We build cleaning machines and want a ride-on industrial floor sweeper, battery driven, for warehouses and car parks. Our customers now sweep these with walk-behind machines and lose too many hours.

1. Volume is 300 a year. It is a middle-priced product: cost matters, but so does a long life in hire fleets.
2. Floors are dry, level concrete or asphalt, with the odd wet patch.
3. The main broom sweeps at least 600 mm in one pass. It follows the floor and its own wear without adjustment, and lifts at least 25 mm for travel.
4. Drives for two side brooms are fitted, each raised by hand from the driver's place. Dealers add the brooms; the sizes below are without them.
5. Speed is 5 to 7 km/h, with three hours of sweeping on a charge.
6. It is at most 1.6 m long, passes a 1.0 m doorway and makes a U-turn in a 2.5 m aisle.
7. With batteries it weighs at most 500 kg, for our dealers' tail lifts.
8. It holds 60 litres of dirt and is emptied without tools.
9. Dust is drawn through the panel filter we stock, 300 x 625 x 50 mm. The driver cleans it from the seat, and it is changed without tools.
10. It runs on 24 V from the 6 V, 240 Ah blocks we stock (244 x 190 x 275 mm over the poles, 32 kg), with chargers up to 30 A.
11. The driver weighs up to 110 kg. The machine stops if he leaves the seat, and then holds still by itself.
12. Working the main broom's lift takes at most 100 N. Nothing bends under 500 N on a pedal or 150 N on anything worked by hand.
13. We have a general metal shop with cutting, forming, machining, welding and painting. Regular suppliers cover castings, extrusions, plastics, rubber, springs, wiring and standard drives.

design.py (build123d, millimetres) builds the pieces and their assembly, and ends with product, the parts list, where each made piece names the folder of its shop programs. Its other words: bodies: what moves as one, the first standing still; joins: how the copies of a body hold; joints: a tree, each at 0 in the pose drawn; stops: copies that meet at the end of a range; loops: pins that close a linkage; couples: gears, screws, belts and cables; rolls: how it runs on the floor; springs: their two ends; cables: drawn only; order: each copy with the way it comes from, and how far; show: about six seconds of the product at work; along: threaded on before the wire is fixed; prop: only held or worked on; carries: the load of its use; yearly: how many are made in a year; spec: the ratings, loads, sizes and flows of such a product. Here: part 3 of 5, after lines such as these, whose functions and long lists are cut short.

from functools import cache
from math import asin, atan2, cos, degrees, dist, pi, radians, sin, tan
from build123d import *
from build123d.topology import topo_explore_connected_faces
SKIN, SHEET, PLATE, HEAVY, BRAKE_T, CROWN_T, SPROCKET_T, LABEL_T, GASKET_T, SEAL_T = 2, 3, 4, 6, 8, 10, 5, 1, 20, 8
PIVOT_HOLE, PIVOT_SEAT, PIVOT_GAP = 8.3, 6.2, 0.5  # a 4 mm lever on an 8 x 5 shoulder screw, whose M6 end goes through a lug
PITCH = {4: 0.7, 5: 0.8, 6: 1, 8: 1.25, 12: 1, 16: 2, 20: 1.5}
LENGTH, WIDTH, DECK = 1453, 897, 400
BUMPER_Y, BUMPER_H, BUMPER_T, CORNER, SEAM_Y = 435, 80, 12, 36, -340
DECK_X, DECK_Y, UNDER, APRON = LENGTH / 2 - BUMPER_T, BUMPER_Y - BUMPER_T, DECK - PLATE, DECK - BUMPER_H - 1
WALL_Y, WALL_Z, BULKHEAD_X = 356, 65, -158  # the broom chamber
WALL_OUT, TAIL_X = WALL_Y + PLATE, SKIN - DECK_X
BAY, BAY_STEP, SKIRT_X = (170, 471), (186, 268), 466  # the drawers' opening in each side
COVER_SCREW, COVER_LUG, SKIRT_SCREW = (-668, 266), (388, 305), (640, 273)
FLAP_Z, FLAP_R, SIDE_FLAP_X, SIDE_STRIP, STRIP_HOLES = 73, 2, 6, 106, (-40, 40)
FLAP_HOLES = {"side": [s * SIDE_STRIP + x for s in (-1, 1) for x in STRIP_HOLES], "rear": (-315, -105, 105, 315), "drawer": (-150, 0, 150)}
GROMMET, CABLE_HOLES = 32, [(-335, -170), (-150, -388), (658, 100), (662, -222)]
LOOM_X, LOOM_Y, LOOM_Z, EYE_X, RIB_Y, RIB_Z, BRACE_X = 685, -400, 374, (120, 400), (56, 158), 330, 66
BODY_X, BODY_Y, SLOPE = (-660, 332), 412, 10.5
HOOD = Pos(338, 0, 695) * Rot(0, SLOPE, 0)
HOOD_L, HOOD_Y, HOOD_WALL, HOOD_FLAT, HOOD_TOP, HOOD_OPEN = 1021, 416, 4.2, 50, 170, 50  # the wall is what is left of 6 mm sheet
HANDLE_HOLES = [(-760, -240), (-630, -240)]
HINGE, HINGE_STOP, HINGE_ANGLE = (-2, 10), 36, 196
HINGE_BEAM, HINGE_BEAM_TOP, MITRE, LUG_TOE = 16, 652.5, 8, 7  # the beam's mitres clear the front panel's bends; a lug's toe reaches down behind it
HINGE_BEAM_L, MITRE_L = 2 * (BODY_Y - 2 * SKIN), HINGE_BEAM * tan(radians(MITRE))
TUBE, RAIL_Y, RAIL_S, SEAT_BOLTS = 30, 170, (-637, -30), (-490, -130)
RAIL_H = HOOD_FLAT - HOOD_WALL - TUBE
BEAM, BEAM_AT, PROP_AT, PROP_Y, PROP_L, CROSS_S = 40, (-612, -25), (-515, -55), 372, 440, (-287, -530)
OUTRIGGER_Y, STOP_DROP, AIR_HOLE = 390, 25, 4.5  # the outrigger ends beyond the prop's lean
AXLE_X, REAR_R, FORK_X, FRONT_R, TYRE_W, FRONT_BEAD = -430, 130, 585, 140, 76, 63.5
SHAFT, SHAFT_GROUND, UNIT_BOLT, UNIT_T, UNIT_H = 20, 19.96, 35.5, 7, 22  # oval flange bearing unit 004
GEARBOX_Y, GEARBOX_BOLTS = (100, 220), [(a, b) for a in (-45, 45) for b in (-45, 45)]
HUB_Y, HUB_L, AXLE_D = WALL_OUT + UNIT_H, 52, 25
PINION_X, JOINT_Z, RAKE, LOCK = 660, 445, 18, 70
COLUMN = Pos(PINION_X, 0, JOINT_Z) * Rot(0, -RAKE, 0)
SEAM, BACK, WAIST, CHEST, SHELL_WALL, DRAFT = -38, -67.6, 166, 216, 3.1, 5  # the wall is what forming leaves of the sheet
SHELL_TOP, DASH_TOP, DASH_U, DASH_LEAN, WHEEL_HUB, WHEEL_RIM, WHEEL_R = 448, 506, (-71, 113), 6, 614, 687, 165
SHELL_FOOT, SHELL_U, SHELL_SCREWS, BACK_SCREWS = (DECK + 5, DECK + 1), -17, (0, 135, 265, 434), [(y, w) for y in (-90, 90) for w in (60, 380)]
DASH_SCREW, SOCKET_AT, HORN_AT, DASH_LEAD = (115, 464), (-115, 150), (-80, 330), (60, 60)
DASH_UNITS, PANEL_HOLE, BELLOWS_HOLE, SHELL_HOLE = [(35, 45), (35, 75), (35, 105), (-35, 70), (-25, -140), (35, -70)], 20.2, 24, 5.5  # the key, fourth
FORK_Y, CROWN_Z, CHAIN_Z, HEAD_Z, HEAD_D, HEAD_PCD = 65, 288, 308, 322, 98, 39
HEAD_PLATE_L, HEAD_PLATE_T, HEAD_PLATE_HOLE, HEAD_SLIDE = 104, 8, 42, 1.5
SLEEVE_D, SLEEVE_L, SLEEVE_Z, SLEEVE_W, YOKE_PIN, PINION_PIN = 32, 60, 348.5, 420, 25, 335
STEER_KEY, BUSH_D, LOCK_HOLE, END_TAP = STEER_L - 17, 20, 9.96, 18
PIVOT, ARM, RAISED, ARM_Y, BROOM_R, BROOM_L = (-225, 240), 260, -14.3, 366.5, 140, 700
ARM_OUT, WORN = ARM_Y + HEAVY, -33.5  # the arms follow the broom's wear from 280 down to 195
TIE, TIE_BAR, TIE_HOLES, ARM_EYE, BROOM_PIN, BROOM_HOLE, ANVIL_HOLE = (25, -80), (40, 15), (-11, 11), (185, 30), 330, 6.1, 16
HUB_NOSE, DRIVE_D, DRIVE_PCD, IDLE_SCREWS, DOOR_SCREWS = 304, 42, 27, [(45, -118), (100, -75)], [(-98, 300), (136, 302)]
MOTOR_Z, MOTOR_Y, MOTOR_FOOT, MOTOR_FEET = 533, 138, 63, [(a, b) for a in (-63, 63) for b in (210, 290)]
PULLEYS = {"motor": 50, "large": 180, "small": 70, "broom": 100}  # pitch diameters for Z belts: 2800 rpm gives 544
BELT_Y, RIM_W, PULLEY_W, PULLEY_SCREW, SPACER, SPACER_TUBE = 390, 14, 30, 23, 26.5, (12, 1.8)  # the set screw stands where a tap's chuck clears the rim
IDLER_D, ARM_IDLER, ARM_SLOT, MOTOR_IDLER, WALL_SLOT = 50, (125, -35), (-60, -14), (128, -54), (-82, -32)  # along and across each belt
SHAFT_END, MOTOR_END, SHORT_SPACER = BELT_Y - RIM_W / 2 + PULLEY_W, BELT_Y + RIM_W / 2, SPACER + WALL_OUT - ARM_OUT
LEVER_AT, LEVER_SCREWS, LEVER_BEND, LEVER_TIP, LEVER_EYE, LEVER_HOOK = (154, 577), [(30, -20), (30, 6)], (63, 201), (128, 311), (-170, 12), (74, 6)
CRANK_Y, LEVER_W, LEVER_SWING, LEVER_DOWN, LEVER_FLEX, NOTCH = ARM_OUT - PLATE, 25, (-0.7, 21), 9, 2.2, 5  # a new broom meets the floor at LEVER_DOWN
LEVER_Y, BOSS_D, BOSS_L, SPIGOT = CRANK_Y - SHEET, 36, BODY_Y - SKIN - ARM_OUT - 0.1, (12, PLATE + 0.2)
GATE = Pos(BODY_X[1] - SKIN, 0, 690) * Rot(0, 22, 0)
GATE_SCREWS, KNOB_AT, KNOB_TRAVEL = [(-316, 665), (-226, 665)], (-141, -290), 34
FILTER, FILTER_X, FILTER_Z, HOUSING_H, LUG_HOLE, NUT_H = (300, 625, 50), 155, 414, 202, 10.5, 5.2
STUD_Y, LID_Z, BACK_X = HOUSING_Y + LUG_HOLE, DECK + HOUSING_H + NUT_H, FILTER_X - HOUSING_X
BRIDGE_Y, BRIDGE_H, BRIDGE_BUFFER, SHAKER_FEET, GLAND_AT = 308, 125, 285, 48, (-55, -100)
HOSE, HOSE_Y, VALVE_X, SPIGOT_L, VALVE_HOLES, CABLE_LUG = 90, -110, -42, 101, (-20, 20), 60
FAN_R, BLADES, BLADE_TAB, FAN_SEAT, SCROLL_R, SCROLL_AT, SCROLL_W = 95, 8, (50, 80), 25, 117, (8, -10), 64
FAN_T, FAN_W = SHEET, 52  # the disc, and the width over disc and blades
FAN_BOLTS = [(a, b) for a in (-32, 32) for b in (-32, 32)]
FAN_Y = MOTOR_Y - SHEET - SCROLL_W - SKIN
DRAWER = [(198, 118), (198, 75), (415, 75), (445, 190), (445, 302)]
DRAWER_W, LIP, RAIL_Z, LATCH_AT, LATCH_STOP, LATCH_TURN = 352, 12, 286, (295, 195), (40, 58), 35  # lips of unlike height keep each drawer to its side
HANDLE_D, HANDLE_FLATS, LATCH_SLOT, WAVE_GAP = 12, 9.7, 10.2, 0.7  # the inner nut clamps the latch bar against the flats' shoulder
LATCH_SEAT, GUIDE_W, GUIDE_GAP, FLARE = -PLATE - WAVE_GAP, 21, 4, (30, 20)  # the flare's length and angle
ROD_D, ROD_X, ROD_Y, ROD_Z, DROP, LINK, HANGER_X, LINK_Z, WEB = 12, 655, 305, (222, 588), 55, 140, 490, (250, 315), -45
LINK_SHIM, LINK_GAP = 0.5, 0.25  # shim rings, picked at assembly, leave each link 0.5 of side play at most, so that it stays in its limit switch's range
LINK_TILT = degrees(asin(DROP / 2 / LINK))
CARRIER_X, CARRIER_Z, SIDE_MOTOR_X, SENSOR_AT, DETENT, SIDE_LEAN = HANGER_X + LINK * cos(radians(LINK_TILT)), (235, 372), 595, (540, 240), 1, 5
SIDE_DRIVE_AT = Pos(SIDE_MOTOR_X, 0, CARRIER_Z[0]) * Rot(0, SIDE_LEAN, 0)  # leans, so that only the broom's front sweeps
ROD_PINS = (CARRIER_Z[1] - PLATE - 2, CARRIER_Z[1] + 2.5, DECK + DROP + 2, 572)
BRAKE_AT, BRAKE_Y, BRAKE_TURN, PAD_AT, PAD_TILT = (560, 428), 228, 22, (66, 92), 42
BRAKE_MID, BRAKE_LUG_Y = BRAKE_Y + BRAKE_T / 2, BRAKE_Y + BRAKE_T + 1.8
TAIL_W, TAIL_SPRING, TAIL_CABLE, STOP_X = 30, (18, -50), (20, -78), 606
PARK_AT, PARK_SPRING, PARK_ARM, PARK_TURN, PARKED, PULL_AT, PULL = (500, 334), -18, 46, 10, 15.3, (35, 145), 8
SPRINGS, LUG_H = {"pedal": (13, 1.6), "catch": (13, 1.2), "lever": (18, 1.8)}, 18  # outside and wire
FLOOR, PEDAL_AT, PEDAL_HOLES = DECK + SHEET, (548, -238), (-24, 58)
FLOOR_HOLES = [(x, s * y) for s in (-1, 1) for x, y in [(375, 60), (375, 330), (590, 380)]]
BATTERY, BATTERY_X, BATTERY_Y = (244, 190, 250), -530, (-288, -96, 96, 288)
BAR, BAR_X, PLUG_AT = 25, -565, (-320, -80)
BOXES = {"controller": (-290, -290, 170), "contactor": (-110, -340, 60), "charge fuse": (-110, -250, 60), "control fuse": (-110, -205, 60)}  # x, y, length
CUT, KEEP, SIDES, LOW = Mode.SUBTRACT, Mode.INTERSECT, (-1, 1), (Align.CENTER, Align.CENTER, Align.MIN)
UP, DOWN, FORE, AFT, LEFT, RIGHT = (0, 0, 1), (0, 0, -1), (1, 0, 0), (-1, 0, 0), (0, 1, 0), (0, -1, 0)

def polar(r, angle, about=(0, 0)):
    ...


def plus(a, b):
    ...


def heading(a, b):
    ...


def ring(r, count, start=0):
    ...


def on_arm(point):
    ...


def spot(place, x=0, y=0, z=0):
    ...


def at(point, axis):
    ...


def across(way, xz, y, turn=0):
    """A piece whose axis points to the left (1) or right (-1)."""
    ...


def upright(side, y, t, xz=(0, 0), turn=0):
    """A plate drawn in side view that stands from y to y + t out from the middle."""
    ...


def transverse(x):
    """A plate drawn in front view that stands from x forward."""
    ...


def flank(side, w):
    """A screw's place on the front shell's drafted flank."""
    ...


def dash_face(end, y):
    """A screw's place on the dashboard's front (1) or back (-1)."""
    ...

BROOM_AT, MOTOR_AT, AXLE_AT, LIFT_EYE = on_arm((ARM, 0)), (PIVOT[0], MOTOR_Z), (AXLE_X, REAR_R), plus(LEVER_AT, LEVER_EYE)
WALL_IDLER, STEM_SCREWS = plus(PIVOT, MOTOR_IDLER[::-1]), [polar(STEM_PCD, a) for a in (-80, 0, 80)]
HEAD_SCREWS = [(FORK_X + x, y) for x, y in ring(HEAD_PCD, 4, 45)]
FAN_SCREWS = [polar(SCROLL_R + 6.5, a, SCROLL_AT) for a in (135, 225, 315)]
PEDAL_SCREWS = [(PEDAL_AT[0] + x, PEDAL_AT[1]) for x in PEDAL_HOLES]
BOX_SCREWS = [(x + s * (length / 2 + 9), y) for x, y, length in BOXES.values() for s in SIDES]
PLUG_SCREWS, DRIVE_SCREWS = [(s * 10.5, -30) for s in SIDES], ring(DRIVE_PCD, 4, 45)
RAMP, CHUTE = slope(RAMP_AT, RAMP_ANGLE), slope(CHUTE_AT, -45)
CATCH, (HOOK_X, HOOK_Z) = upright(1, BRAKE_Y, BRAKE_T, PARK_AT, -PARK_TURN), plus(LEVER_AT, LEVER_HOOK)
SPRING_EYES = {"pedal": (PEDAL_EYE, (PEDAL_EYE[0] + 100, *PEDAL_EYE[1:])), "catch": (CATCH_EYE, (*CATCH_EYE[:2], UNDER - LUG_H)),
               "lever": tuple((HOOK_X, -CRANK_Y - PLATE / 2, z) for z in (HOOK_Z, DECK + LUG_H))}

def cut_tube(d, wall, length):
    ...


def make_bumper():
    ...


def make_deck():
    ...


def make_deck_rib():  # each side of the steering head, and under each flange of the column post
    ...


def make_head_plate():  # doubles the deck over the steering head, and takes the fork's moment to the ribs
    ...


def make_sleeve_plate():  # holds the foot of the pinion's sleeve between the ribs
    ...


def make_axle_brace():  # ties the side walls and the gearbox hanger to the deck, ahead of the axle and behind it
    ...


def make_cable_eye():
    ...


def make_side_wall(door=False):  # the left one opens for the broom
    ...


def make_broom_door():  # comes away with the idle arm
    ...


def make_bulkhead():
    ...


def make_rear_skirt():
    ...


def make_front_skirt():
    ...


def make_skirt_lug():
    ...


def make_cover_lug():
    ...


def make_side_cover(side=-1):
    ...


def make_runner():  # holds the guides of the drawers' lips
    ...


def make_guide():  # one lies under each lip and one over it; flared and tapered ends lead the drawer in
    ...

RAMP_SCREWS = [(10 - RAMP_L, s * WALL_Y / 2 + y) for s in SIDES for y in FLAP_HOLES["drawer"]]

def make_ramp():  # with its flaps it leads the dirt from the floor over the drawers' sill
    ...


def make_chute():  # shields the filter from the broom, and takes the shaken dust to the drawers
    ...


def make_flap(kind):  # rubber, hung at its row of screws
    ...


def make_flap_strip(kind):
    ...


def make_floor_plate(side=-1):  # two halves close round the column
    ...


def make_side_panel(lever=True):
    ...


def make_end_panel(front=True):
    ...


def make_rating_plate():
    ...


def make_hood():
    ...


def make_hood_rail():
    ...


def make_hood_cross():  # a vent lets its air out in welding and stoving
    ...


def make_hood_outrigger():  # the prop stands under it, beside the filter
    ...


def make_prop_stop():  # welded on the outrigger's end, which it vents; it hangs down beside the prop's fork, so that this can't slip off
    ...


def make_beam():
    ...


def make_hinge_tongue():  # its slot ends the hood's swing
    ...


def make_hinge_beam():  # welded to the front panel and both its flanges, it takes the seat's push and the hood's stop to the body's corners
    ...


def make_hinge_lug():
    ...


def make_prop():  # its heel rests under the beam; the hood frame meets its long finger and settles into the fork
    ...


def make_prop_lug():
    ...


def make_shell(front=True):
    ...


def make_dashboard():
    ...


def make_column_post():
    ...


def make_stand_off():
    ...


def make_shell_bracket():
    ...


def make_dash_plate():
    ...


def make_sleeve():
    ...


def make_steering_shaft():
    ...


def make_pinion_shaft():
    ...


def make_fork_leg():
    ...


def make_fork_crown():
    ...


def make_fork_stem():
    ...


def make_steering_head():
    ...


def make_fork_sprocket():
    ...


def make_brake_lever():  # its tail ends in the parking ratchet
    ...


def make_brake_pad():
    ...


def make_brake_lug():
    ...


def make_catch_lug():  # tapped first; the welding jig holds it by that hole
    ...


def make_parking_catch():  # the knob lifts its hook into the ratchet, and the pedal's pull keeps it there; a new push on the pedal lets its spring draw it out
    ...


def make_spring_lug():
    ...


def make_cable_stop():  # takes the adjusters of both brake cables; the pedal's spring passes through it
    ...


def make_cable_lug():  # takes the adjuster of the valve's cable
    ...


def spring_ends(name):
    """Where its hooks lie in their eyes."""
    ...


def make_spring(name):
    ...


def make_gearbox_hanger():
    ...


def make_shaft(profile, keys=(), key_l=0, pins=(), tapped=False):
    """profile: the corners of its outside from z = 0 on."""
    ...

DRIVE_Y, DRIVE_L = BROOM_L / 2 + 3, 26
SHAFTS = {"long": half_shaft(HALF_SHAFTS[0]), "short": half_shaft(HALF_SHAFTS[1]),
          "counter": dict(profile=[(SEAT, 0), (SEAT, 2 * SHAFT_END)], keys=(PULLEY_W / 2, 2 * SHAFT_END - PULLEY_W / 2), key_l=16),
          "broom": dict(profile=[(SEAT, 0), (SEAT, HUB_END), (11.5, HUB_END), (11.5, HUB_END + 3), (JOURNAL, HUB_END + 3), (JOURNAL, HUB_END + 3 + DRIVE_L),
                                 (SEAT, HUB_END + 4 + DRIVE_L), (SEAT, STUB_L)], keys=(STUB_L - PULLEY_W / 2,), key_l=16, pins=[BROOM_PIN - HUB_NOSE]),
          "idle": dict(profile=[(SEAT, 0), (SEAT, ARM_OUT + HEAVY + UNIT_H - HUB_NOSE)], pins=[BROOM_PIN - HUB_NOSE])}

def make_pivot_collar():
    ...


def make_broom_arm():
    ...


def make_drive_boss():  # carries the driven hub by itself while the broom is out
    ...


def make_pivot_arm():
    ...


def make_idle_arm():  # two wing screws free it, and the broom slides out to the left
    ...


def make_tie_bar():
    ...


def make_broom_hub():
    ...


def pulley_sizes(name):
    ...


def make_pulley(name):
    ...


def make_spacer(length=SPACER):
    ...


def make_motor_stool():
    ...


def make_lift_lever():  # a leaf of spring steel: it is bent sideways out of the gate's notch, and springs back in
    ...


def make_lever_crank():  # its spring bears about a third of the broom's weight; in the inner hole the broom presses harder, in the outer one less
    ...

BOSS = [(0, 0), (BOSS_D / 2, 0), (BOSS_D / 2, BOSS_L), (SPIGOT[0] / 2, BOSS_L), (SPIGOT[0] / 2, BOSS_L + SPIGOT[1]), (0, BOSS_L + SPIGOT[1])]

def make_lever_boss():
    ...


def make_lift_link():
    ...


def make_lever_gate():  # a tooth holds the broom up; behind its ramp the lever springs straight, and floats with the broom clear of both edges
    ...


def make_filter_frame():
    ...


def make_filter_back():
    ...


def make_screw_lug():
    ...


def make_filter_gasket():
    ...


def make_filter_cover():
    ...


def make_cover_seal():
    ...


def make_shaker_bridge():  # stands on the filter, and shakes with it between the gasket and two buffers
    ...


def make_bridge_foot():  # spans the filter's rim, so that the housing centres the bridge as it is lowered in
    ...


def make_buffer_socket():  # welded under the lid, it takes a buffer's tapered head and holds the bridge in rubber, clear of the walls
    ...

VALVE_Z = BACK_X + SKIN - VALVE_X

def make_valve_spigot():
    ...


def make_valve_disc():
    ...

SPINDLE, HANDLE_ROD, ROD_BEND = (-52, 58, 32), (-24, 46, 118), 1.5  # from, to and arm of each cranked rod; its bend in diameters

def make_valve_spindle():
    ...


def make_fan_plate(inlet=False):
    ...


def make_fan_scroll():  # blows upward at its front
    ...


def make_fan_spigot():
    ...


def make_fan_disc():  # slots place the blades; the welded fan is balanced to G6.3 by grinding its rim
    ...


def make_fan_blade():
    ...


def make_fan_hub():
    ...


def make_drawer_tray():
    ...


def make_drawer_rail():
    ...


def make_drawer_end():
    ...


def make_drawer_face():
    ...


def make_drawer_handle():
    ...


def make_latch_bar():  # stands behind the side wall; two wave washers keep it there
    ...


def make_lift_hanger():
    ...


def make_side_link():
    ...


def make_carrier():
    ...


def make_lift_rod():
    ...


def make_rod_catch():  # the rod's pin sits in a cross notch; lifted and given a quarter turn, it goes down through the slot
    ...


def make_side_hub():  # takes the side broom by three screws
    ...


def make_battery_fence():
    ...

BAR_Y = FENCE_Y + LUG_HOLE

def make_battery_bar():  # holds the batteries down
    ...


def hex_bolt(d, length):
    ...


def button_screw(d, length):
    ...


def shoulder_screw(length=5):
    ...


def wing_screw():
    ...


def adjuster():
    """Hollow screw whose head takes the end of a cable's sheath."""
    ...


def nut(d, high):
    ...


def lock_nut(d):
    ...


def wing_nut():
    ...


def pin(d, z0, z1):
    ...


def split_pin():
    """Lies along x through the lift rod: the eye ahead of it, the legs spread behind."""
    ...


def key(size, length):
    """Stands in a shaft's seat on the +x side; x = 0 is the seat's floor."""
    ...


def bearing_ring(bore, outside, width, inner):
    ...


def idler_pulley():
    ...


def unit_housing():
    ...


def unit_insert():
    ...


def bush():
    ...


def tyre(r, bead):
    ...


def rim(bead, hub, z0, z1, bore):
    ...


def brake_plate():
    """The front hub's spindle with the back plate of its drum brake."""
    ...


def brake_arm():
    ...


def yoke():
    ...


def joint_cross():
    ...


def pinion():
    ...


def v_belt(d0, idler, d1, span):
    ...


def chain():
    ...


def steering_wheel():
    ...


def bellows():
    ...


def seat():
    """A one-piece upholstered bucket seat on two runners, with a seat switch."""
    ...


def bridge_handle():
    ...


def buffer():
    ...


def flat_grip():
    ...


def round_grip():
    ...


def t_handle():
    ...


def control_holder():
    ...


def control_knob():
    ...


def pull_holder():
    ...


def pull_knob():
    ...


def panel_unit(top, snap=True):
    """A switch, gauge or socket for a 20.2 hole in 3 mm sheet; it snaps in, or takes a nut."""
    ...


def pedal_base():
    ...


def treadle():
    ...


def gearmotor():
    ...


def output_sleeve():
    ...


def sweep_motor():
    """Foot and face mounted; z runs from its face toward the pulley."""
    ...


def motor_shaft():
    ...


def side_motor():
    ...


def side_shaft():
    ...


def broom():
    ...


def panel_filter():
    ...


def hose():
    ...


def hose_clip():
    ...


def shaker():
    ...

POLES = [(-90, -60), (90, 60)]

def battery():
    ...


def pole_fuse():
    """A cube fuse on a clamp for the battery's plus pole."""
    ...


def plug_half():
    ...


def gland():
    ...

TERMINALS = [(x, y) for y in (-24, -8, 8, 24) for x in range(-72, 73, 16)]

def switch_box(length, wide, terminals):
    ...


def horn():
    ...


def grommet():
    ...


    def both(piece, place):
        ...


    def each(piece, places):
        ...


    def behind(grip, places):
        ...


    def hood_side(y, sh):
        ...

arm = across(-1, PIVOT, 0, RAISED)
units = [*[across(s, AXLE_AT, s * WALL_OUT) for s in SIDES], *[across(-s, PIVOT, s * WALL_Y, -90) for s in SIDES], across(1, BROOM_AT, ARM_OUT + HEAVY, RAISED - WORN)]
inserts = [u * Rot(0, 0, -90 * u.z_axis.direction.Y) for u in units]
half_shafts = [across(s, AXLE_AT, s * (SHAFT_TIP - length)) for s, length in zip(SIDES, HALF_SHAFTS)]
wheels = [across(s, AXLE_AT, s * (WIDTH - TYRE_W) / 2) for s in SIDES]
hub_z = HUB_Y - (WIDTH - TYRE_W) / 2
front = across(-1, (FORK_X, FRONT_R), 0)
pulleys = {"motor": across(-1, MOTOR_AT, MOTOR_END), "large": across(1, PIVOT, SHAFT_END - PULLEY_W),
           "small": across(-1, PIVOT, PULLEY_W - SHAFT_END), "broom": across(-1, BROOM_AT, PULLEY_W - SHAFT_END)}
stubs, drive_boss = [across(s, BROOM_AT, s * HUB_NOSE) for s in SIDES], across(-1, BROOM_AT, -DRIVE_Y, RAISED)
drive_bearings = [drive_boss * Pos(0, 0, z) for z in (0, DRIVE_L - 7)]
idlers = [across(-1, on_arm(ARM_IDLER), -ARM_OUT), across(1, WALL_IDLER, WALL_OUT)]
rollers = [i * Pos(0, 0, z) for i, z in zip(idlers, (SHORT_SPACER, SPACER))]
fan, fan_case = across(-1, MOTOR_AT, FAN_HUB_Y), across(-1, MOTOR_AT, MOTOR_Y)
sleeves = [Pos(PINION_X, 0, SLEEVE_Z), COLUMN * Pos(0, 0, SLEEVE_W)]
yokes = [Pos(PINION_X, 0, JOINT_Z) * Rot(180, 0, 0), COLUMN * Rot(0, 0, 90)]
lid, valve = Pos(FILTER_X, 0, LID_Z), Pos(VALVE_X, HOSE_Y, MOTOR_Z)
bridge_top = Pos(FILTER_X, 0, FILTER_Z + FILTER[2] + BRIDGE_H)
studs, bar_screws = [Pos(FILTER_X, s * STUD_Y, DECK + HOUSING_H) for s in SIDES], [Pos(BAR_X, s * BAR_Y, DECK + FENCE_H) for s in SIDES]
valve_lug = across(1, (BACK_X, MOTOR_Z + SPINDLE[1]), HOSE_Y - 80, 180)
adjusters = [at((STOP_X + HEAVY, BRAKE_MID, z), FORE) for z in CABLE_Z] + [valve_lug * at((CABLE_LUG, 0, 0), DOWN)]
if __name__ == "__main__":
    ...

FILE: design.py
    crank, plug = upright(-1, CRANK_Y, PLATE, LEVER_AT), Pos(*PLUG_AT, DECK)
    drawers = [Pos(0, s * (WALL_Y - DRAWER_W / 2)) for s in SIDES]
    latches = [across(s, LATCH_AT, s * WALL_OUT) for s in SIDES]

    lifts = [Pos(0, s * ROD_Y) for s in SIDES]
    flap_y = {-1: WALL_OUT, 1: WALL_OUT + PLATE}  # the left flap hangs on the door
    rear_flap = transverse(BULKHEAD_X) * Pos(0, FLAP_Z)
    rear_screws = [rear_flap * Pos(y, 0, PLATE + SHEET) for y in FLAP_HOLES["rear"]]
    cover_ends = [at((BAY[0] - 2, s * COVER_LUG[0], COVER_LUG[1]), FORE) for s in SIDES]
    under_ramp = RAMP * Pos(0, 0, -PLATE)
    drawer_flaps = [under_ramp * Pos(RAMP_SCREWS[0][0], s * WALL_Y / 2, -PLATE) * Rot(0, 0, -90) for s in SIDES]
    rear_guide, front_guide = DRAWER[0][0] - 2 - GUIDE_W, DRAWER[-1][0] + 2 + GUIDE_W
    guides = [Pos(rear_guide, 0, RAIL_Z), Pos(rear_guide, 0, RAIL_Z + GUIDE_GAP) * Rot(180, 0, 0),
              Pos(front_guide, 0, DRAWER[-1][1]) * Rot(0, 0, 180), Pos(front_guide, 0, DRAWER[-1][1] + GUIDE_GAP) * Rot(0, 180, 0)]
    tongue_y = RAIL_Y + TUBE / 2
    hinge_xz = spot(HOOD, HINGE[0], 0, HINGE[1])[::2]
    brake_lever = upright(1, BRAKE_Y, BRAKE_T, BRAKE_AT)
    brake_pivots = [across(-1, point, BRAKE_LUG_Y) for point in (BRAKE_AT, PARK_AT)]
    springs = {name: Plane(a, LEFT, Vector(b) - Vector(a)).location for name in SPRINGS for a, b in [spring_ends(name)]}
    pivots = [  # shoulder screws: hinges, hinge stops, prop, lift link, latch stops, side links
        *[HOOD * across(-s, sh, s * (tongue_y - PIVOT_GAP)) for sh in (HINGE, polar(HINGE_STOP, HINGE_ANGLE, HINGE)) for s in SIDES],
        hood_side(PROP_Y - PLATE - PIVOT_GAP, PROP_AT), across(-1, LIFT_EYE, -ARM_OUT - 5), *[across(-s, plus(LATCH_AT, LATCH_STOP), s * (WALL_Y - 5)) for s in SIDES],
        *[lift * across(-1, (x, z + rise), WEB - PLATE - 5) for lift in lifts for x, rise in [(HANGER_X, 0), (CARRIER_X, DROP / 2)] for z in LINK_Z]]
    eyes = [transverse(x) * Pos(LOOM_Y, LOOM_Z) for x in EYE_X]
    grommets = [*[Pos(*xy, DECK) for xy in CABLE_HOLES], *[eye * Pos(0, 0, PLATE) for eye in eyes],
                *[across(s, (LOOM_X, LOOM_Z), s * (y + PLATE)) for y in RIB_Y for s in SIDES],
                COLUMN * at((SEAM + PLATE, *SOCKET_AT), FORE), COLUMN * Pos(*DASH_LEAD, SHELL_TOP + 1 + PLATE)]
    shell_screws = [COLUMN * s for s in [*[flank(s, w) for s in SIDES for w in SHELL_SCREWS], *[dash_face(e, s * DASH_SCREW[0]) for e in SIDES for s in SIDES],
                                         *[at((BACK - 0.1, y, w), AFT) for y, w in BACK_SCREWS]]]  # the flat back is drawn out least, and stays thicker
    m4 = {length: button_screw(4, length) for length in (6, 8, 10, 12, 25)}
    m6 = {length: button_screw(6, length) for length in (12, 16, 20)}
    nut6, nut8 = lock_nut(6), lock_nut(8)

    assembly = Compound(children=[
        Pos(0, 0, UNDER) * make_deck(),  # Deck-1
        Pos(0, 0, DECK - BUMPER_H) * make_bumper(),  # Bumper-1
        upright(-1, WALL_Y, PLATE) * make_side_wall(),  # Side wall-1
        upright(1, WALL_Y, PLATE) * make_side_wall(True),  # Door wall-1
        *each(make_axle_brace(), [transverse(AXLE_X - BRACE_X - SHEET), transverse(AXLE_X + BRACE_X)]),  # Axle brace
        transverse(BULKHEAD_X - SHEET) * make_bulkhead(),  # Bulkhead-1
        under_ramp * make_ramp(),  # Ramp-1
        CHUTE * Pos(0, 0, -SKIN) * make_chute(),  # Chute-1
        make_rear_skirt(),  # Rear skirt-1
        *each(make_deck_rib(), [upright(s, y, PLATE) for y in RIB_Y for s in SIDES]),  # Deck rib
        Pos(0, 0, UNDER - HEAD_PLATE_T) * make_head_plate(),  # Head plate-1
        Pos(0, 0, SLEEVE_Z + 1.5) * make_sleeve_plate(),  # Sleeve plate-1
        *each(make_cable_eye(), eyes),  # Cable eye
        *each(make_runner(), [transverse(rear_guide - SHEET), transverse(front_guide)]),  # Runner
        *each(make_guide(), guides),  # Guide
        *both(make_skirt_lug(), lambda s: upright(s, DECK_Y - SKIN - PLATE, PLATE, SKIRT_SCREW)),  # Skirt lug
        *both(make_cover_lug(), lambda s: transverse(BAY[0] - 2 - SKIN - PLATE) * Pos(s * COVER_LUG[0], COVER_LUG[1]) * Rot(0, 0, 90 - 90 * s)),  # Cover lug
        *both(make_pivot_collar(), lambda s: across(s, PIVOT, s * WALL_OUT)),  # Pivot collar
        upright(1, GEARBOX_Y[1], HEAVY, AXLE_AT) * make_gearbox_hanger(),  # Gearbox hanger-1
        *each(make_lift_hanger(), [lift * across(-1, (0, 0), WEB) for lift in lifts]),  # Lift hanger
        *each(make_rod_catch(), [lift * Pos(ROD_X, 0, DECK) for lift in lifts]),  # Rod catch
        upright(1, BRAKE_LUG_Y, PLATE) * make_brake_lug(),  # Brake lug-1
        upright(1, BRAKE_LUG_Y, HEAVY) * make_catch_lug(),  # Catch lug-1
        *each(make_spring_lug(), [across(s, (x, z), y - s * PLATE / 2) for s, (_, (x, y, z)) in zip((-1, -1, 1), SPRING_EYES.values())]),  # Spring lug
        transverse(STOP_X) * make_cable_stop(),  # Cable stop-1
        valve_lug * make_cable_lug(),  # Cable lug-1
        *each(adjuster(), [a * Pos(0, 0, 6) for a in adjusters]),  # Cable adjuster
        *each(nut(6, 3), adjusters),  # Adjuster nut
        Pos(PIVOT[0], 0) * make_motor_stool(),  # Motor stool-1
        Pos(0, 0, DECK) * make_battery_fence(),  # Battery fence-1
        Pos(FILTER_X, 0, DECK) * make_filter_frame(),  # Filter frame-1
        transverse(BACK_X) * make_filter_back(),  # Filter back-1
        *each(make_screw_lug(), [place * Pos(0, 0, -PLATE) * Rot(0, 0, 90 - 90 * s) for row in (studs, bar_screws) for s, place in zip(SIDES, row)]),  # Screw lug
        upright(-1, BODY_Y - SKIN, SKIN) * make_side_panel(),  # Right panel-1
        upright(1, BODY_Y - SKIN, SKIN) * make_side_panel(False),  # Left panel-1
        Pos(BODY_X[1], 0, DECK) * make_end_panel(),  # Front panel-1
        Pos(BODY_X[0], 0, DECK) * Rot(0, 0, 180) * make_end_panel(False),  # Rear panel-1
        transverse(BODY_X[1]) * make_rating_plate(),  # Rating plate-1
        HOOD * across(-1, BEAM_AT, BODY_Y - SKIN, 90) * make_beam(),  # Beam-1
        across(-1, (BODY_X[1] - SKIN - HINGE_BEAM / 2, HINGE_BEAM_TOP - HINGE_BEAM / 2), HINGE_BEAM_L / 2) * make_hinge_beam(),  # Hinge beam-1
        *both(make_hinge_lug(), lambda s: upright(s, tongue_y + PLATE + PIVOT_GAP, PLATE, hinge_xz)),  # Hinge lug
        hood_side(PROP_Y + PIVOT_GAP + PLATE, PROP_AT) * make_prop_lug(),  # Prop lug-1
        hood_side(PROP_Y, PROP_AT) * make_prop(),  # Prop-1
        *each(buffer(), [HOOD * Pos(BEAM_AT[0], s * RAIL_Y, BEAM_AT[1] + BEAM / 2) for s in SIDES] + [bridge_top * Pos(0, s * BRIDGE_BUFFER) for s in SIDES]),  # Buffer
        *each(shoulder_screw(), pivots),  # Shoulder screw
        *each(nut6, behind(5 + PLATE, pivots)),  # Pivot nut
        Pos(0, 0, DECK) * make_floor_plate(-1),  # Right floor-1
        Pos(0, 0, DECK) * make_floor_plate(1),  # Left floor-1
        *each(m4[8], [Pos(*xy, FLOOR) for xy in FLOOR_HOLES]),  # Floor screw
        make_front_skirt(),  # Front skirt-1
        make_side_cover(-1),  # Right cover-1
        make_side_cover(1),  # Left cover-1
        *each(m4[6], [across(s, xz, s * DECK_Y) for xz in (COVER_SCREW, SKIRT_SCREW) for s in SIDES] + cover_ends),  # Cover screw
        *both(make_flap("side"), lambda s: upright(s, flap_y[s], PLATE, (SIDE_FLAP_X, FLAP_Z))),  # Side flap
        *each(make_flap_strip("side"), [upright(s, flap_y[s] + PLATE, SHEET, (SIDE_FLAP_X + e * SIDE_STRIP, FLAP_Z)) for s in SIDES for e in SIDES]),  # Side strip
        rear_flap * make_flap("rear"),  # Rear flap-1
        rear_flap * Pos(0, 0, PLATE) * make_flap_strip("rear"),  # Rear strip-1
        *each(m4[10], [across(s, (SIDE_FLAP_X + x, FLAP_Z), s * (flap_y[s] + PLATE + SHEET)) for s in SIDES for x in FLAP_HOLES["side"]] + rear_screws),  # Flap screw

        HOOD * make_hood(),  # Hood-1
        *both(make_hood_rail(), lambda s: HOOD * Pos(RAIL_S[1], s * RAIL_Y, RAIL_H + TUBE / 2) * Rot(0, -90, 0)),  # Hood rail
        *each(make_hood_cross(), [hood_side(RAIL_Y - TUBE / 2, (s, RAIL_H + TUBE / 2)) for s in CROSS_S]),  # Hood cross
        HOOD * across(1, (CROSS_S[0], RAIL_H + TUBE / 2), tongue_y) * make_hood_outrigger(),  # Hood outrigger-1
        hood_side(OUTRIGGER_Y + SHEET, (CROSS_S[0], RAIL_H + TUBE / 2)) * make_prop_stop(),  # Prop stop-1
        *both(make_hinge_tongue(), lambda s: HOOD * upright(s, tongue_y, PLATE, HINGE)),  # Hinge tongue
        seat(),  # Seat-1
        *each(hex_bolt(8, 25), [HOOD * at((x, s * RAIL_Y, RAIL_H + TUBE - SKIN), DOWN) for x in SEAT_BOLTS for s in SIDES]),  # Seat bolt
        *each(nut8, [HOOD * Pos(x, s * RAIL_Y, HOOD_FLAT + 5) for x in SEAT_BOLTS for s in SIDES]),  # Seat nut
        HOOD * Pos((HANDLE_HOLES[0][0] + HANDLE_HOLES[1][0]) / 2, HANDLE_HOLES[0][1], HOOD_TOP) * bridge_handle(),  # Hood handle-1
        *each(cut_tube(18, 5.8, 1.6), under_handle := behind(HOOD_WALL, [HOOD * Pos(*xy, HOOD_TOP) for xy in HANDLE_HOLES])),  # Handle washer
        *each(m6[16], [w * Pos(0, 0, 1.6) for w in under_handle]),  # Handle screw

        COLUMN * make_column_post(),  # Column post-1
        COLUMN * make_shell_bracket(),  # Shell bracket-1
        COLUMN * make_dash_plate(),  # Dash plate-1
        COLUMN * make_shell(),  # Front shell-1
        COLUMN * make_shell(False),  # Rear shell-1
        COLUMN * make_dashboard(),  # Dashboard-1
        *each(cut_tube(12, 3.85, 1), shell_screws),  # Shell washer
        *each(m4[10], [s * Pos(0, 0, 1) for s in shell_screws[:12]]),  # Shell screw
        *each(m4[10], [s * Pos(0, 0, 1) for s in shell_screws[12:]]),  # Back screw
        *each(make_stand_off(), [COLUMN * at((SEAM, y, w), AFT) for y, w in BACK_SCREWS]),  # Stand-off
        *each(panel_unit([(9, 3), (9, 9), (0, 12)]), [COLUMN * Pos(*xy, DASH_TOP) for xy in DASH_UNITS[:3]]),  # Rocker switch
        COLUMN * Pos(*DASH_UNITS[3], DASH_TOP) * panel_unit([(8, 3), (8, 14), (0, 14)], snap=False),  # Key switch-1
        COLUMN * Pos(*DASH_UNITS[4], DASH_TOP) * panel_unit([(7, 3), (7, 18, 3), (0, 18)]),  # Horn button-1
        COLUMN * Pos(*DASH_UNITS[5], DASH_TOP) * panel_unit([(20, 3), (20, 7), (0, 7)], snap=False),  # Charge gauge-1
        (socket := COLUMN * at((BACK - 0.1, *SOCKET_AT), AFT)) * panel_unit([(24, 3), (24, 16, 3), (0, 16)], snap=False),  # Charging socket-1
        *each(nut(20, 10), behind(SHELL_WALL, [COLUMN * Pos(*DASH_UNITS[k], DASH_TOP) for k in (5, 3)]) + behind(SHELL_WALL + 0.1, [socket])),  # Gauge nut
        (pull := COLUMN * Pos(*PULL_AT, DASH_TOP)) * pull_holder(),  # Parking holder-1
        pull * pull_knob(),  # Parking knob-1
        pull * Pos(0, 0, -SHELL_WALL - 6) * nut(12, 6),  # Parking nut-1
        COLUMN * at((SEAM + PLATE, *HORN_AT), FORE) * horn(),  # Horn-1
        COLUMN * at((SEAM, *HORN_AT), AFT) * nut6,  # Horn nut-1
        *each(make_sleeve(), sleeves),  # Sleeve
        *each(bush(), [s * end for s in sleeves for end in (Rot(180, 0, 0), Pos(0, 0, SLEEVE_L))]),  # Bush
        COLUMN * Pos(0, 0, 16) * make_steering_shaft(),  # Steering shaft-1
        COLUMN * Pos(0, 0, DASH_TOP) * bellows(),  # Bellows-1
        COLUMN * Pos(0, 0, WHEEL_HUB) * steering_wheel(),  # Steering wheel-1
        COLUMN * Pos(0, 0, WHEEL_HUB + 42) * hex_bolt(6, 20),  # Steering screw-1
        *each(yoke(), yokes),  # Yoke
        Pos(PINION_X, 0, JOINT_Z) * joint_cross(),  # Joint cross-1

        Pos(PINION_X, 0, CHAIN_Z) * make_pinion_shaft(),  # Pinion shaft-1
        Pos(PINION_X, 0, CHAIN_Z) * pinion(),  # Pinion-1
        *each(pin(5, -12, 12), [y * at((0, 0, YOKE_PIN), FORE) for y in yokes] + [at((PINION_X, 0, PINION_PIN), FORE)]),  # Spring pin
        Pos(FORK_X, 0, CHAIN_Z) * chain(),  # Chain-1
        Pos(FORK_X, 0, CHAIN_Z) * make_fork_sprocket(),  # Fork sprocket-1
        *each(m6[12], [Pos(FORK_X + x, y, CHAIN_Z + SPROCKET_T) for x, y in STEM_SCREWS]),  # Sprocket screw
        Pos(FORK_X, 0, CROWN_Z) * make_fork_crown(),  # Fork crown-1
        *both(make_fork_leg(), lambda s: upright(s, FORK_Y, HEAVY, (FORK_X, FRONT_R))),  # Fork leg
        Pos(FORK_X, 0, CROWN_Z) * make_fork_stem(),  # Fork stem-1
        Pos(FORK_X, 0, HEAD_Z) * make_steering_head(),  # Steering head-1
        Pos(FORK_X - HEAD_PCD, 0, HEAD_Z - 13.5) * pin(10, 0, 30),  # Lock pin-1
        *each(button_screw(8, 25), [Pos(*xy, DECK) for xy in HEAD_SCREWS]),  # Head screw
        Pos(FORK_X, 0, HEAD_Z) * bearing_ring(35, 62, 14, True),  # Lower cone-1
        Pos(FORK_X, 0, HEAD_Z) * bearing_ring(35, 62, 14, False),  # Lower race-1
        Pos(FORK_X, 0, HEAD_Z + 50) * bearing_ring(30, 55, 13, True),  # Upper cone-1
        Pos(FORK_X, 0, HEAD_Z + 50) * bearing_ring(30, 55, 13, False),  # Upper race-1
        *each(cut_tube(36, 13.8, 4), ends := [across(s, AXLE_AT, s * (HUB_Y + HUB_L)) for s in SIDES] + [Pos(FORK_X, 0, HEAD_Z + 63)]),  # End washer
        *each(hex_bolt(8, 20), [e * Pos(0, 0, 4) for e in ends]),  # End screw
        front * tyre(FRONT_R, FRONT_BEAD),  # Front tyre-1
        front * rim(FRONT_BEAD, 24, -39.5, 30, 30.2),  # Front rim-1
        front * brake_plate(),  # Brake plate-1
        front * brake_arm(),  # Brake arm-1
        front * Pos(0, 0, FORK_Y + HEAVY) * hex_bolt(16, 170),  # Front axle-1
        across(1, (FORK_X, FRONT_R), FORK_Y + HEAVY) * lock_nut(16),  # Axle nut-1
        across(1, (FORK_X, FRONT_R + 38), FORK_Y + HEAVY) * m6[16],  # Anchor screw-1

        brake_lever * make_brake_lever(),  # Brake lever-1
        brake_lever * Pos(*PAD_AT, BRAKE_T / 2) * Rot(0, 0, PAD_TILT) * Rot(-90, 0, 0) * make_brake_pad(),  # Brake pad-1
        CATCH * make_parking_catch(),  # Parking catch-1
        *each(shoulder_screw(10), [pivot * Pos(0, 0, 10) for pivot in brake_pivots]),  # Brake screw
        *each(cut_tube(16, 3.8, 1.6), brake_pivots),  # Brake washer
        *each(nut6, behind(PLATE, brake_pivots[:1])),  # Brake nut
        springs["pedal"] * make_spring("pedal"),  # Pedal spring-1
        springs["catch"] * make_spring("catch"),  # Catch spring-1
        Pos(*PEDAL_AT, FLOOR) * pedal_base(),  # Pedal base-1
        Pos(*PEDAL_AT, FLOOR + 18) * treadle(),  # Treadle-1
        *each(m6[20], [Pos(*xy, FLOOR + 6) for xy in PEDAL_SCREWS]),  # Pedal screw
        *each(nut6, [at((*xy, UNDER), DOWN) for xy in PEDAL_SCREWS]),  # Pedal nut

        across(-1, AXLE_AT, GEARBOX_Y[1]) * gearmotor(),  # Gearmotor-1
        *each(output_sleeve(), half_shafts),  # Output sleeve
        *each(hex_bolt(8, 20), [across(1, plus(AXLE_AT, xz), GEARBOX_Y[1] + HEAVY) for xz in GEARBOX_BOLTS]),  # Drive bolt
        half_shafts[0] * make_shaft(**SHAFTS["long"]),  # Long half-shaft-1
        half_shafts[1] * make_shaft(**SHAFTS["short"]),  # Short half-shaft-1
        *each(key(6, 30), [h * Pos(SHAFT / 2 - 3.5, 0, z) for h, name in zip(half_shafts, ("long", "short")) for z in SHAFTS[name]["keys"]]),  # Axle key
        *each(tyre(REAR_R, 55), wheels),  # Rear tyre
        *each(rim(55, 20, hub_z, hub_z + HUB_L, SHAFT), wheels),  # Rear rim
        *each(unit_housing(), units),  # Bearing housing
        *each(unit_insert(), inserts),  # Bearing insert
        *each(pin(5, -6, 0), [i * at((-16, 0, 18), AFT) for i in inserts] + [lift * SIDE_DRIVE_AT * at((-11, 0, -16), AFT) for lift in lifts]),  # Set screw
        *each(button_screw(8, 25), [u * at((e * UNIT_BOLT, 0, -t), DOWN) for u, t in zip(units, [PLATE] * 4 + [HEAVY]) for e in SIDES]),  # Unit bolt
        *each(nut8, [u * Pos(e * UNIT_BOLT, 0, UNIT_T) for u in units for e in SIDES] + [r * Pos(0, 0, 7) for r in rollers]),  # Nut

        across(1, PIVOT, -SHAFT_END) * make_shaft(**SHAFTS["counter"]),  # Countershaft-1
        stubs[0] * make_shaft(**SHAFTS["broom"]),  # Broom shaft-1
        stubs[1] * make_shaft(**SHAFTS["idle"]),  # Idle shaft-1
        drive_boss * make_drive_boss(),  # Drive boss-1
        *each(m4[12], [drive_boss * Pos(*xy, DRIVE_L) for xy in DRIVE_SCREWS]),  # Boss screw
        *each(bearing_ring(20, 32, 7, True), drive_bearings),  # Broom cone
        *each(bearing_ring(20, 32, 7, False), drive_bearings),  # Broom race
        upright(-1, ARM_Y, HEAVY, PIVOT, RAISED) * make_broom_arm(),  # Broom arm-1
        upright(1, ARM_Y, HEAVY, PIVOT, RAISED) * make_pivot_arm(),  # Pivot arm-1
        upright(1, ARM_OUT, HEAVY, PIVOT, RAISED) * make_idle_arm(),  # Idle arm-1
        upright(1, WALL_OUT, PLATE) * make_broom_door(),  # Broom door-1
        *each(wing_screw(), [across(1, on_arm(xy), ARM_OUT + HEAVY) for xy in IDLE_SCREWS] + [across(1, xy, flap_y[1]) for xy in DOOR_SCREWS]),  # Wing screw
        arm * Pos(*TIE) * make_tie_bar(),  # Tie bar-1
        *each(hex_bolt(8, 20), [across(s, on_arm(plus(TIE, (x, 0))), s * ARM_OUT) for s in SIDES for x in TIE_HOLES]),  # Tie bolt
        across(1, BROOM_AT, 0) * broom(),  # Broom-1
        *each(make_broom_hub(), stubs),  # Broom hub
        *both(pin(6, -35, 35), lambda s: at((BROOM_AT[0], s * BROOM_PIN, BROOM_AT[1]), FORE)),  # Broom pin
        pulleys["motor"] * make_pulley("motor"),  # Motor pulley-1
        pulleys["large"] * make_pulley("large"),  # Large pulley-1
        pulleys["small"] * make_pulley("small"),  # Small pulley-1
        pulleys["broom"] * make_pulley("broom"),  # Broom pulley-1
        *each(key(6, 16), [pulleys[name] * Pos(SHAFT / 2 - 3.5, 0, PULLEY_W / 2) for name in ("large", "small", "broom")]),  # Pulley key
        *each(key(5, 20), [pulleys["motor"] * Pos(4, 0, PULLEY_W / 2), fan * Pos(4, 0, 15), COLUMN * Pos(5, 0, STEER_KEY + 16)]),  # Small key
        *each(pin(5, -10, 0), [p * at((-pulley_sizes(name)[2] / 2, 0, PULLEY_SCREW), AFT) for name, p in pulleys.items()]),  # Pulley screw
        across(1, PIVOT, BELT_Y, 90) * v_belt(PULLEYS["large"], MOTOR_IDLER, PULLEYS["motor"], MOTOR_Z - PIVOT[1]),  # Motor belt-1
        across(-1, PIVOT, -BELT_Y, RAISED) * v_belt(PULLEYS["small"], ARM_IDLER, PULLEYS["broom"], ARM),  # Broom belt-1
        idlers[0] * at((0, 0, -HEAVY), DOWN) * hex_bolt(8, 40),  # Short idler bolt-1
        idlers[1] * at((0, 0, -PLATE), DOWN) * hex_bolt(8, 50),  # Idler bolt-1
        idlers[0] * make_spacer(SHORT_SPACER),  # Short spacer-1
        idlers[1] * make_spacer(),  # Spacer-1
        *each(bearing_ring(8, 22, 7, True), rollers),  # Idler cone
        *each(idler_pulley(), rollers),  # Idler roller
        across(1, MOTOR_AT, MOTOR_Y) * sweep_motor(),  # Sweep motor-1
        across(1, MOTOR_AT, MOTOR_Y) * motor_shaft(),  # Motor shaft-1
        *each(hex_bolt(6, 20), feet := [Pos(PIVOT[0] + x, y, MOTOR_Z - MOTOR_FOOT + 6) for x, y in MOTOR_FEET]),  # Foot bolt
        *each(nut6, behind(6 + PLATE, feet)),  # Foot nut
        crank * make_lever_crank(),  # Lever crank-1
        crank * Pos(0, 0, -SHEET) * make_lift_lever(),  # Lift lever-1
        *each(m6[16], leaf_screws := [crank * Pos(*xy, PLATE) for xy in LEVER_SCREWS]),  # Leaf screw
        *each(nut6, behind(PLATE + SHEET, leaf_screws)),  # Leaf nut
        springs["lever"] * make_spring("lever"),  # Lever spring-1
        upright(-1, LEVER_Y, SHEET, plus(LEVER_AT, LEVER_BEND), heading(LEVER_BEND, LEVER_TIP)) * flat_grip(),  # Lever grip-1
        across(1, LEVER_AT, SKIN - BODY_Y) * make_lever_boss(),  # Lever boss-1
        (spigot := across(1, LEVER_AT, SKIN - BODY_Y + BOSS[-1][1])) * cut_tube(24, 8.8, 2),  # Crank washer-1
        spigot * Pos(0, 0, 2) * m6[12],  # Crank screw-1
        upright(-1, ARM_OUT + PIVOT_GAP, PLATE, LIFT_EYE, heading(LIFT_EYE, on_arm(ARM_EYE))) * make_lift_link(),  # Lift link-1
        make_lever_gate(),  # Lever gate-1
        *each(m6[12], body_screws := [across(-1, LEVER_AT, -BODY_Y)] + [at((BODY_X[1], *yz), FORE) for yz in GATE_SCREWS]),  # Body screw
        *each(nut6, behind(SKIN + SHEET, body_screws[1:])),  # Gate nut
        across(-1, on_arm(ARM_EYE), -ARM_OUT - 5) * shoulder_screw(),  # Lever screw-1

        fan_case * make_fan_plate(),  # Fan plate-1
        *each(m6[12], [fan_case * Pos(*xy, SHEET) for xy in FAN_BOLTS]),  # Fan plate screw
        fan_case * Pos(*SCROLL_AT, SHEET) * make_fan_scroll(),  # Fan scroll-1
        fan_case * Pos(0, 0, SHEET + SCROLL_W) * make_fan_plate(True),  # Fan cover-1
        fan_case * Pos(0, 0, SHEET + SCROLL_W) * make_fan_spigot(),  # Fan spigot-1
        *each(hex_bolt(6, 80), [fan_case * Pos(*xy, SHEET + SCROLL_W + SKIN) for xy in FAN_SCREWS]),  # Fan bolt
        *each(nut6, [fan_case * at((*xy, 0), DOWN) for xy in FAN_SCREWS]),  # Fan nut
        *each(make_spacer(SCROLL_W), [fan_case * Pos(*xy, SHEET) for xy in FAN_SCREWS] + bar_screws),  # Long spacer
        fan * make_fan_hub(),  # Fan hub-1
        fan * Pos(0, 0, 4) * make_fan_disc(),  # Fan disc-1
        *each(make_fan_blade(), [fan * Rot(0, 0, 360 * k / BLADES) * Pos(0, SKIN / 2, 4 + FAN_T) * Rot(90, 0, 0) for k in range(BLADES)]),  # Fan blade
        fan * Pos(0, 0, 30) * cut_tube(24, 8.8, 2),  # Fan washer-1
        fan * Pos(0, 0, 32) * hex_bolt(6, 12),  # Fan screw-1
        Pos(FILTER_X, 0, DECK) * make_filter_gasket(),  # Filter gasket-1
        Pos(FILTER_X, 0, FILTER_Z) * panel_filter(),  # Filter-1
        lid * make_filter_cover(),  # Filter cover-1
        *both(make_buffer_socket(), lambda s: lid * Pos(0, s * BRIDGE_BUFFER, -HEAVY)),  # Buffer socket
        lid * Pos(0, 0, -SEAL_T) * make_cover_seal(),  # Cover seal-1
        lid * Pos(*GLAND_AT, SKIN) * gland(),  # Cable gland-1
        lid * at((*GLAND_AT, 0), DOWN) * nut(20, 10),  # Gland nut-1
        *each(hex_bolt(6, 20), behind(PLATE, studs)),  # Filter stud
        *each(nut(6, NUT_H), studs),  # Stud nut
        *each(wing_nut(), [stud * Pos(0, 0, NUT_H + SKIN) for stud in studs]),  # Wing nut
        bridge_top * across(-1, (0, -BEAM / 2), BRIDGE_Y, 90) * make_shaker_bridge(),  # Shaker bridge-1
        *both(make_bridge_foot(), lambda s: upright(s, BRIDGE_Y, SHEET, (FILTER_X, FILTER_Z + FILTER[2]))),  # Bridge foot
        bridge_top * Pos(0, 0, -BEAM) * Rot(180, 0, 90) * shaker(),  # Shaker-1
        *each(m6[20], shaker_screws := [bridge_top * Pos(0, s * SHAKER_FEET, SHEET - BEAM) for s in SIDES]),  # Shaker screw
        *each(nut6, behind(SHEET + 8, shaker_screws)),  # Shaker nut
        valve * Pos(VALVE_Z, 0) * Rot(0, -90, 0) * make_valve_spigot(),  # Valve spigot-1
        valve * Rot(0, 0, 225) * make_valve_spindle(),  # Valve spindle-1
        valve * across(-1, (0, 0), -4) * make_valve_disc(),  # Valve disc-1
        *each(m4[10], [valve * across(-1, (0, z), -4 - SKIN) for z in VALVE_HOLES]),  # Valve screw
        Pos(0, 0, MOTOR_Z) * hose(),  # Hose-1
        *each(hose_clip(), [across(-1, MOTOR_AT, FAN_Y - 16, 90), valve * Pos(-28, 0) * Rot(0, -90, 0) * Rot(0, 0, 90)]),  # Hose clip
        GATE * Pos(*KNOB_AT) * control_holder(),  # Control holder-1
        GATE * Pos(*KNOB_AT) * control_knob(),  # Control knob-1
        GATE * Pos(*KNOB_AT, -SHEET - 6) * nut(12, 6),  # Control nut-1

        *each(make_drawer_tray(), drawers),  # Drawer tray
        *each(make_drawer_rail(), drawers),  # Drawer rail

        *both(make_drawer_end(), lambda s: upright(s, WALL_Y - DRAWER_W - SKIN, SKIN)),  # Drawer end
        *both(make_drawer_face(), lambda s: upright(s, WALL_Y, PLATE)),  # Drawer face
        *each(make_flap("drawer"), drawer_flaps),  # Drawer flap
        *each(make_flap_strip("drawer"), [f * Pos(0, 0, -SHEET) for f in drawer_flaps]),  # Drawer strip
        *each(m4[10], [under_ramp * at((*xy, -PLATE - SHEET), DOWN) for xy in RAMP_SCREWS]),  # Drawer screw
        *each(make_drawer_handle(), latches),  # Drawer handle
        *each(lock_nut(12), [latch * side for latch in latches for side in (Pos(0, 0, WAVE_GAP), at((0, 0, LATCH_SEAT - PLATE), DOWN))]),  # Lock nut
        *each(cut_tube(24, 5.5, 0.5), [latch * Pos(0, 0, z + 0.1) for latch in latches for z in (0, LATCH_SEAT)]),  # Wave washer
        *each(round_grip(), [latch * at((HANDLE_ROD[2] - 96, 0, HANDLE_ROD[1]), FORE) for latch in latches]),  # Drawer grip
        *both(make_latch_bar(), lambda s: upright(s, WALL_Y - WAVE_GAP - PLATE, PLATE, LATCH_AT)),  # Latch bar

        *each(make_side_link(), [lift * across(-1, (HANGER_X, z), WEB - PLATE - LINK_GAP, LINK_TILT) for lift in lifts for z in LINK_Z]),  # Side link
        *each(cut_tube(14, 2.95, LINK_SHIM), [pivot * Pos(0, 0, -LINK_SHIM) for pivot in pivots[8:]]),  # Link shim
        *each(make_carrier(), lifts),  # Carrier
        *each(make_lift_rod(), [lift * Pos(ROD_X, 0, ROD_Z[0]) for lift in lifts]),  # Lift rod
        *each(t_handle(), [lift * Pos(ROD_X, 0, ROD_PINS[3]) for lift in lifts]),  # T-handle
        *each(split_pin(), [lift * Pos(ROD_X, 0, z) for lift in lifts for z in ROD_PINS[:2]]),  # Split pin
        *each(pin(4, -15, 15), [lift * at((ROD_X, 0, ROD_PINS[2]), FORE) for lift in lifts]),  # Rod pin
        *each(pin(4, -12, 12), [lift * at((ROD_X, 0, ROD_PINS[3]), FORE) for lift in lifts]),  # Handle pin
        *each(side_motor(), drives := [lift * SIDE_DRIVE_AT * Pos(0, 0, PLATE) for lift in lifts]),  # Side motor
        *each(side_shaft(), drives),  # Side shaft
        *each(make_side_hub(), [d * Pos(0, 0, -40) for d in drives]),  # Side hub
        *each(m6[12], [d * at((*xy, -PLATE), DOWN) for d in drives for xy in ring(24, 3)]),  # Side motor screw
        *each(pin(12, 0, 45), [lift * across(1, SENSOR_AT, WEB - PLATE) for lift in lifts]),  # Limit switch
        *each(nut(12, 6), [lift * across(1, SENSOR_AT, WEB) for lift in lifts]),  # Switch nut

        *each(battery(), [Pos(BATTERY_X, y, DECK) for y in BATTERY_Y]),  # Battery
        across(-1, (BAR_X, DECK + BATTERY[2] + BAR / 2), BAR_Y + 10, 90) * make_battery_bar(),  # Battery bar-1
        *both(hex_bolt(6, 80), lambda s: Pos(BAR_X, s * BAR_Y, DECK + BATTERY[2] + BAR)),  # Bar screw
        Pos(BATTERY_X + POLES[1][0], BATTERY_Y[-1] + POLES[1][1], DECK + BATTERY[2] + 10) * pole_fuse(),  # Fuse-1
        plug * plug_half(),  # Battery socket-1
        plug * Pos(0, 0, 21) * Rot(180, 0, 0) * plug_half(),  # Battery plug-1
        *each(m4[25], [plug * Pos(*xy, 21) for xy in PLUG_SCREWS]),  # Plug screw
        Pos(*BOXES["controller"][:2], DECK) * switch_box(BOXES["controller"][2], 110, TERMINALS),  # Controller-1
        Pos(*BOXES["contactor"][:2], DECK) * switch_box(BOXES["contactor"][2], 50, [(a, b) for a in (-18, 18) for b in (-12, 12)]),  # Contactor-1
        Pos(*BOXES["charge fuse"][:2], DECK) * (fuse_box := switch_box(BOXES["charge fuse"][2], 26, [(-18, 0), (18, 0)])),  # Charge fuse-1
        Pos(*BOXES["control fuse"][:2], DECK) * fuse_box,  # Control fuse-1
        *each(m4[8], [Pos(*xy, DECK + 4) for xy in BOX_SCREWS]),  # Box screw
        *each(grommet(), grommets),  # Grommet
    ])


# ---- The product

def n(name, *numbers):
    return [f"{name}-{k}" for k in numbers]


def first(name, count):
    return n(name, *range(1, count + 1))


def one(*names):
    return [f"{name}-1" for name in names]


def pairs(*names):
    return [c for name in names for c in first(name, 2)]


def bolted(*numbers):
    return n("Shoulder screw", *numbers) + n("Pivot nut", *numbers)


def made(material, finish, *names):
    return {name: {"folder": name.lower().replace(" ", "_").replace("-", "_"), "material": material, "finish": finish} for name in names}


def standard(size, *names):
    return {name: {"bought": size} for name in names}


def locked(size, *names):
    return standard(f"{size} with thread lock patch DIN 267-28", *names)


def bought(name, finish, material, grams, *threads, **more):
    return {"bought": name, "finish": finish, "material": material, "grams": grams, "threads": list(threads), **more}


def thread(d, a, b, male=False):
    return {"male": male, "d": d, "pitch": PITCH[d], "from": a, "to": b}


def hinge(name, on, point, axis, span=None, **more):
    return {"name": name, "type": "hinge", "on": on, "moves": name, "at": point, "axis": axis, **({"range": span} if span else {}), **more}


def way(place, x=0, y=0, z=1):
    return tuple(Vector(spot(place, x, y, z)) - Vector(spot(place)))


def put(moves, *copies):
    """One step for each name or list of names. moves: ways and lengths, from the copy's place outward."""
    path = [tuple(length * v for v in Vector(source).normalized()) for source, length in zip(moves[::2], moves[1::2])]
    route = {"path": path} if path[1:] else {"from": moves[0], "travel": moves[1]}
    return [{"put": c if isinstance(c, list) else [c], **route} for c in copies]


def group(name, base, steps, moves):
    return [{"group": name, "steps": [{"put": base if isinstance(base, list) else [base]}, *steps]}, *put(moves, "@" + name)]


def laid(how, *copies):
    return [{"put": [c], "in_place": how} for c in copies]
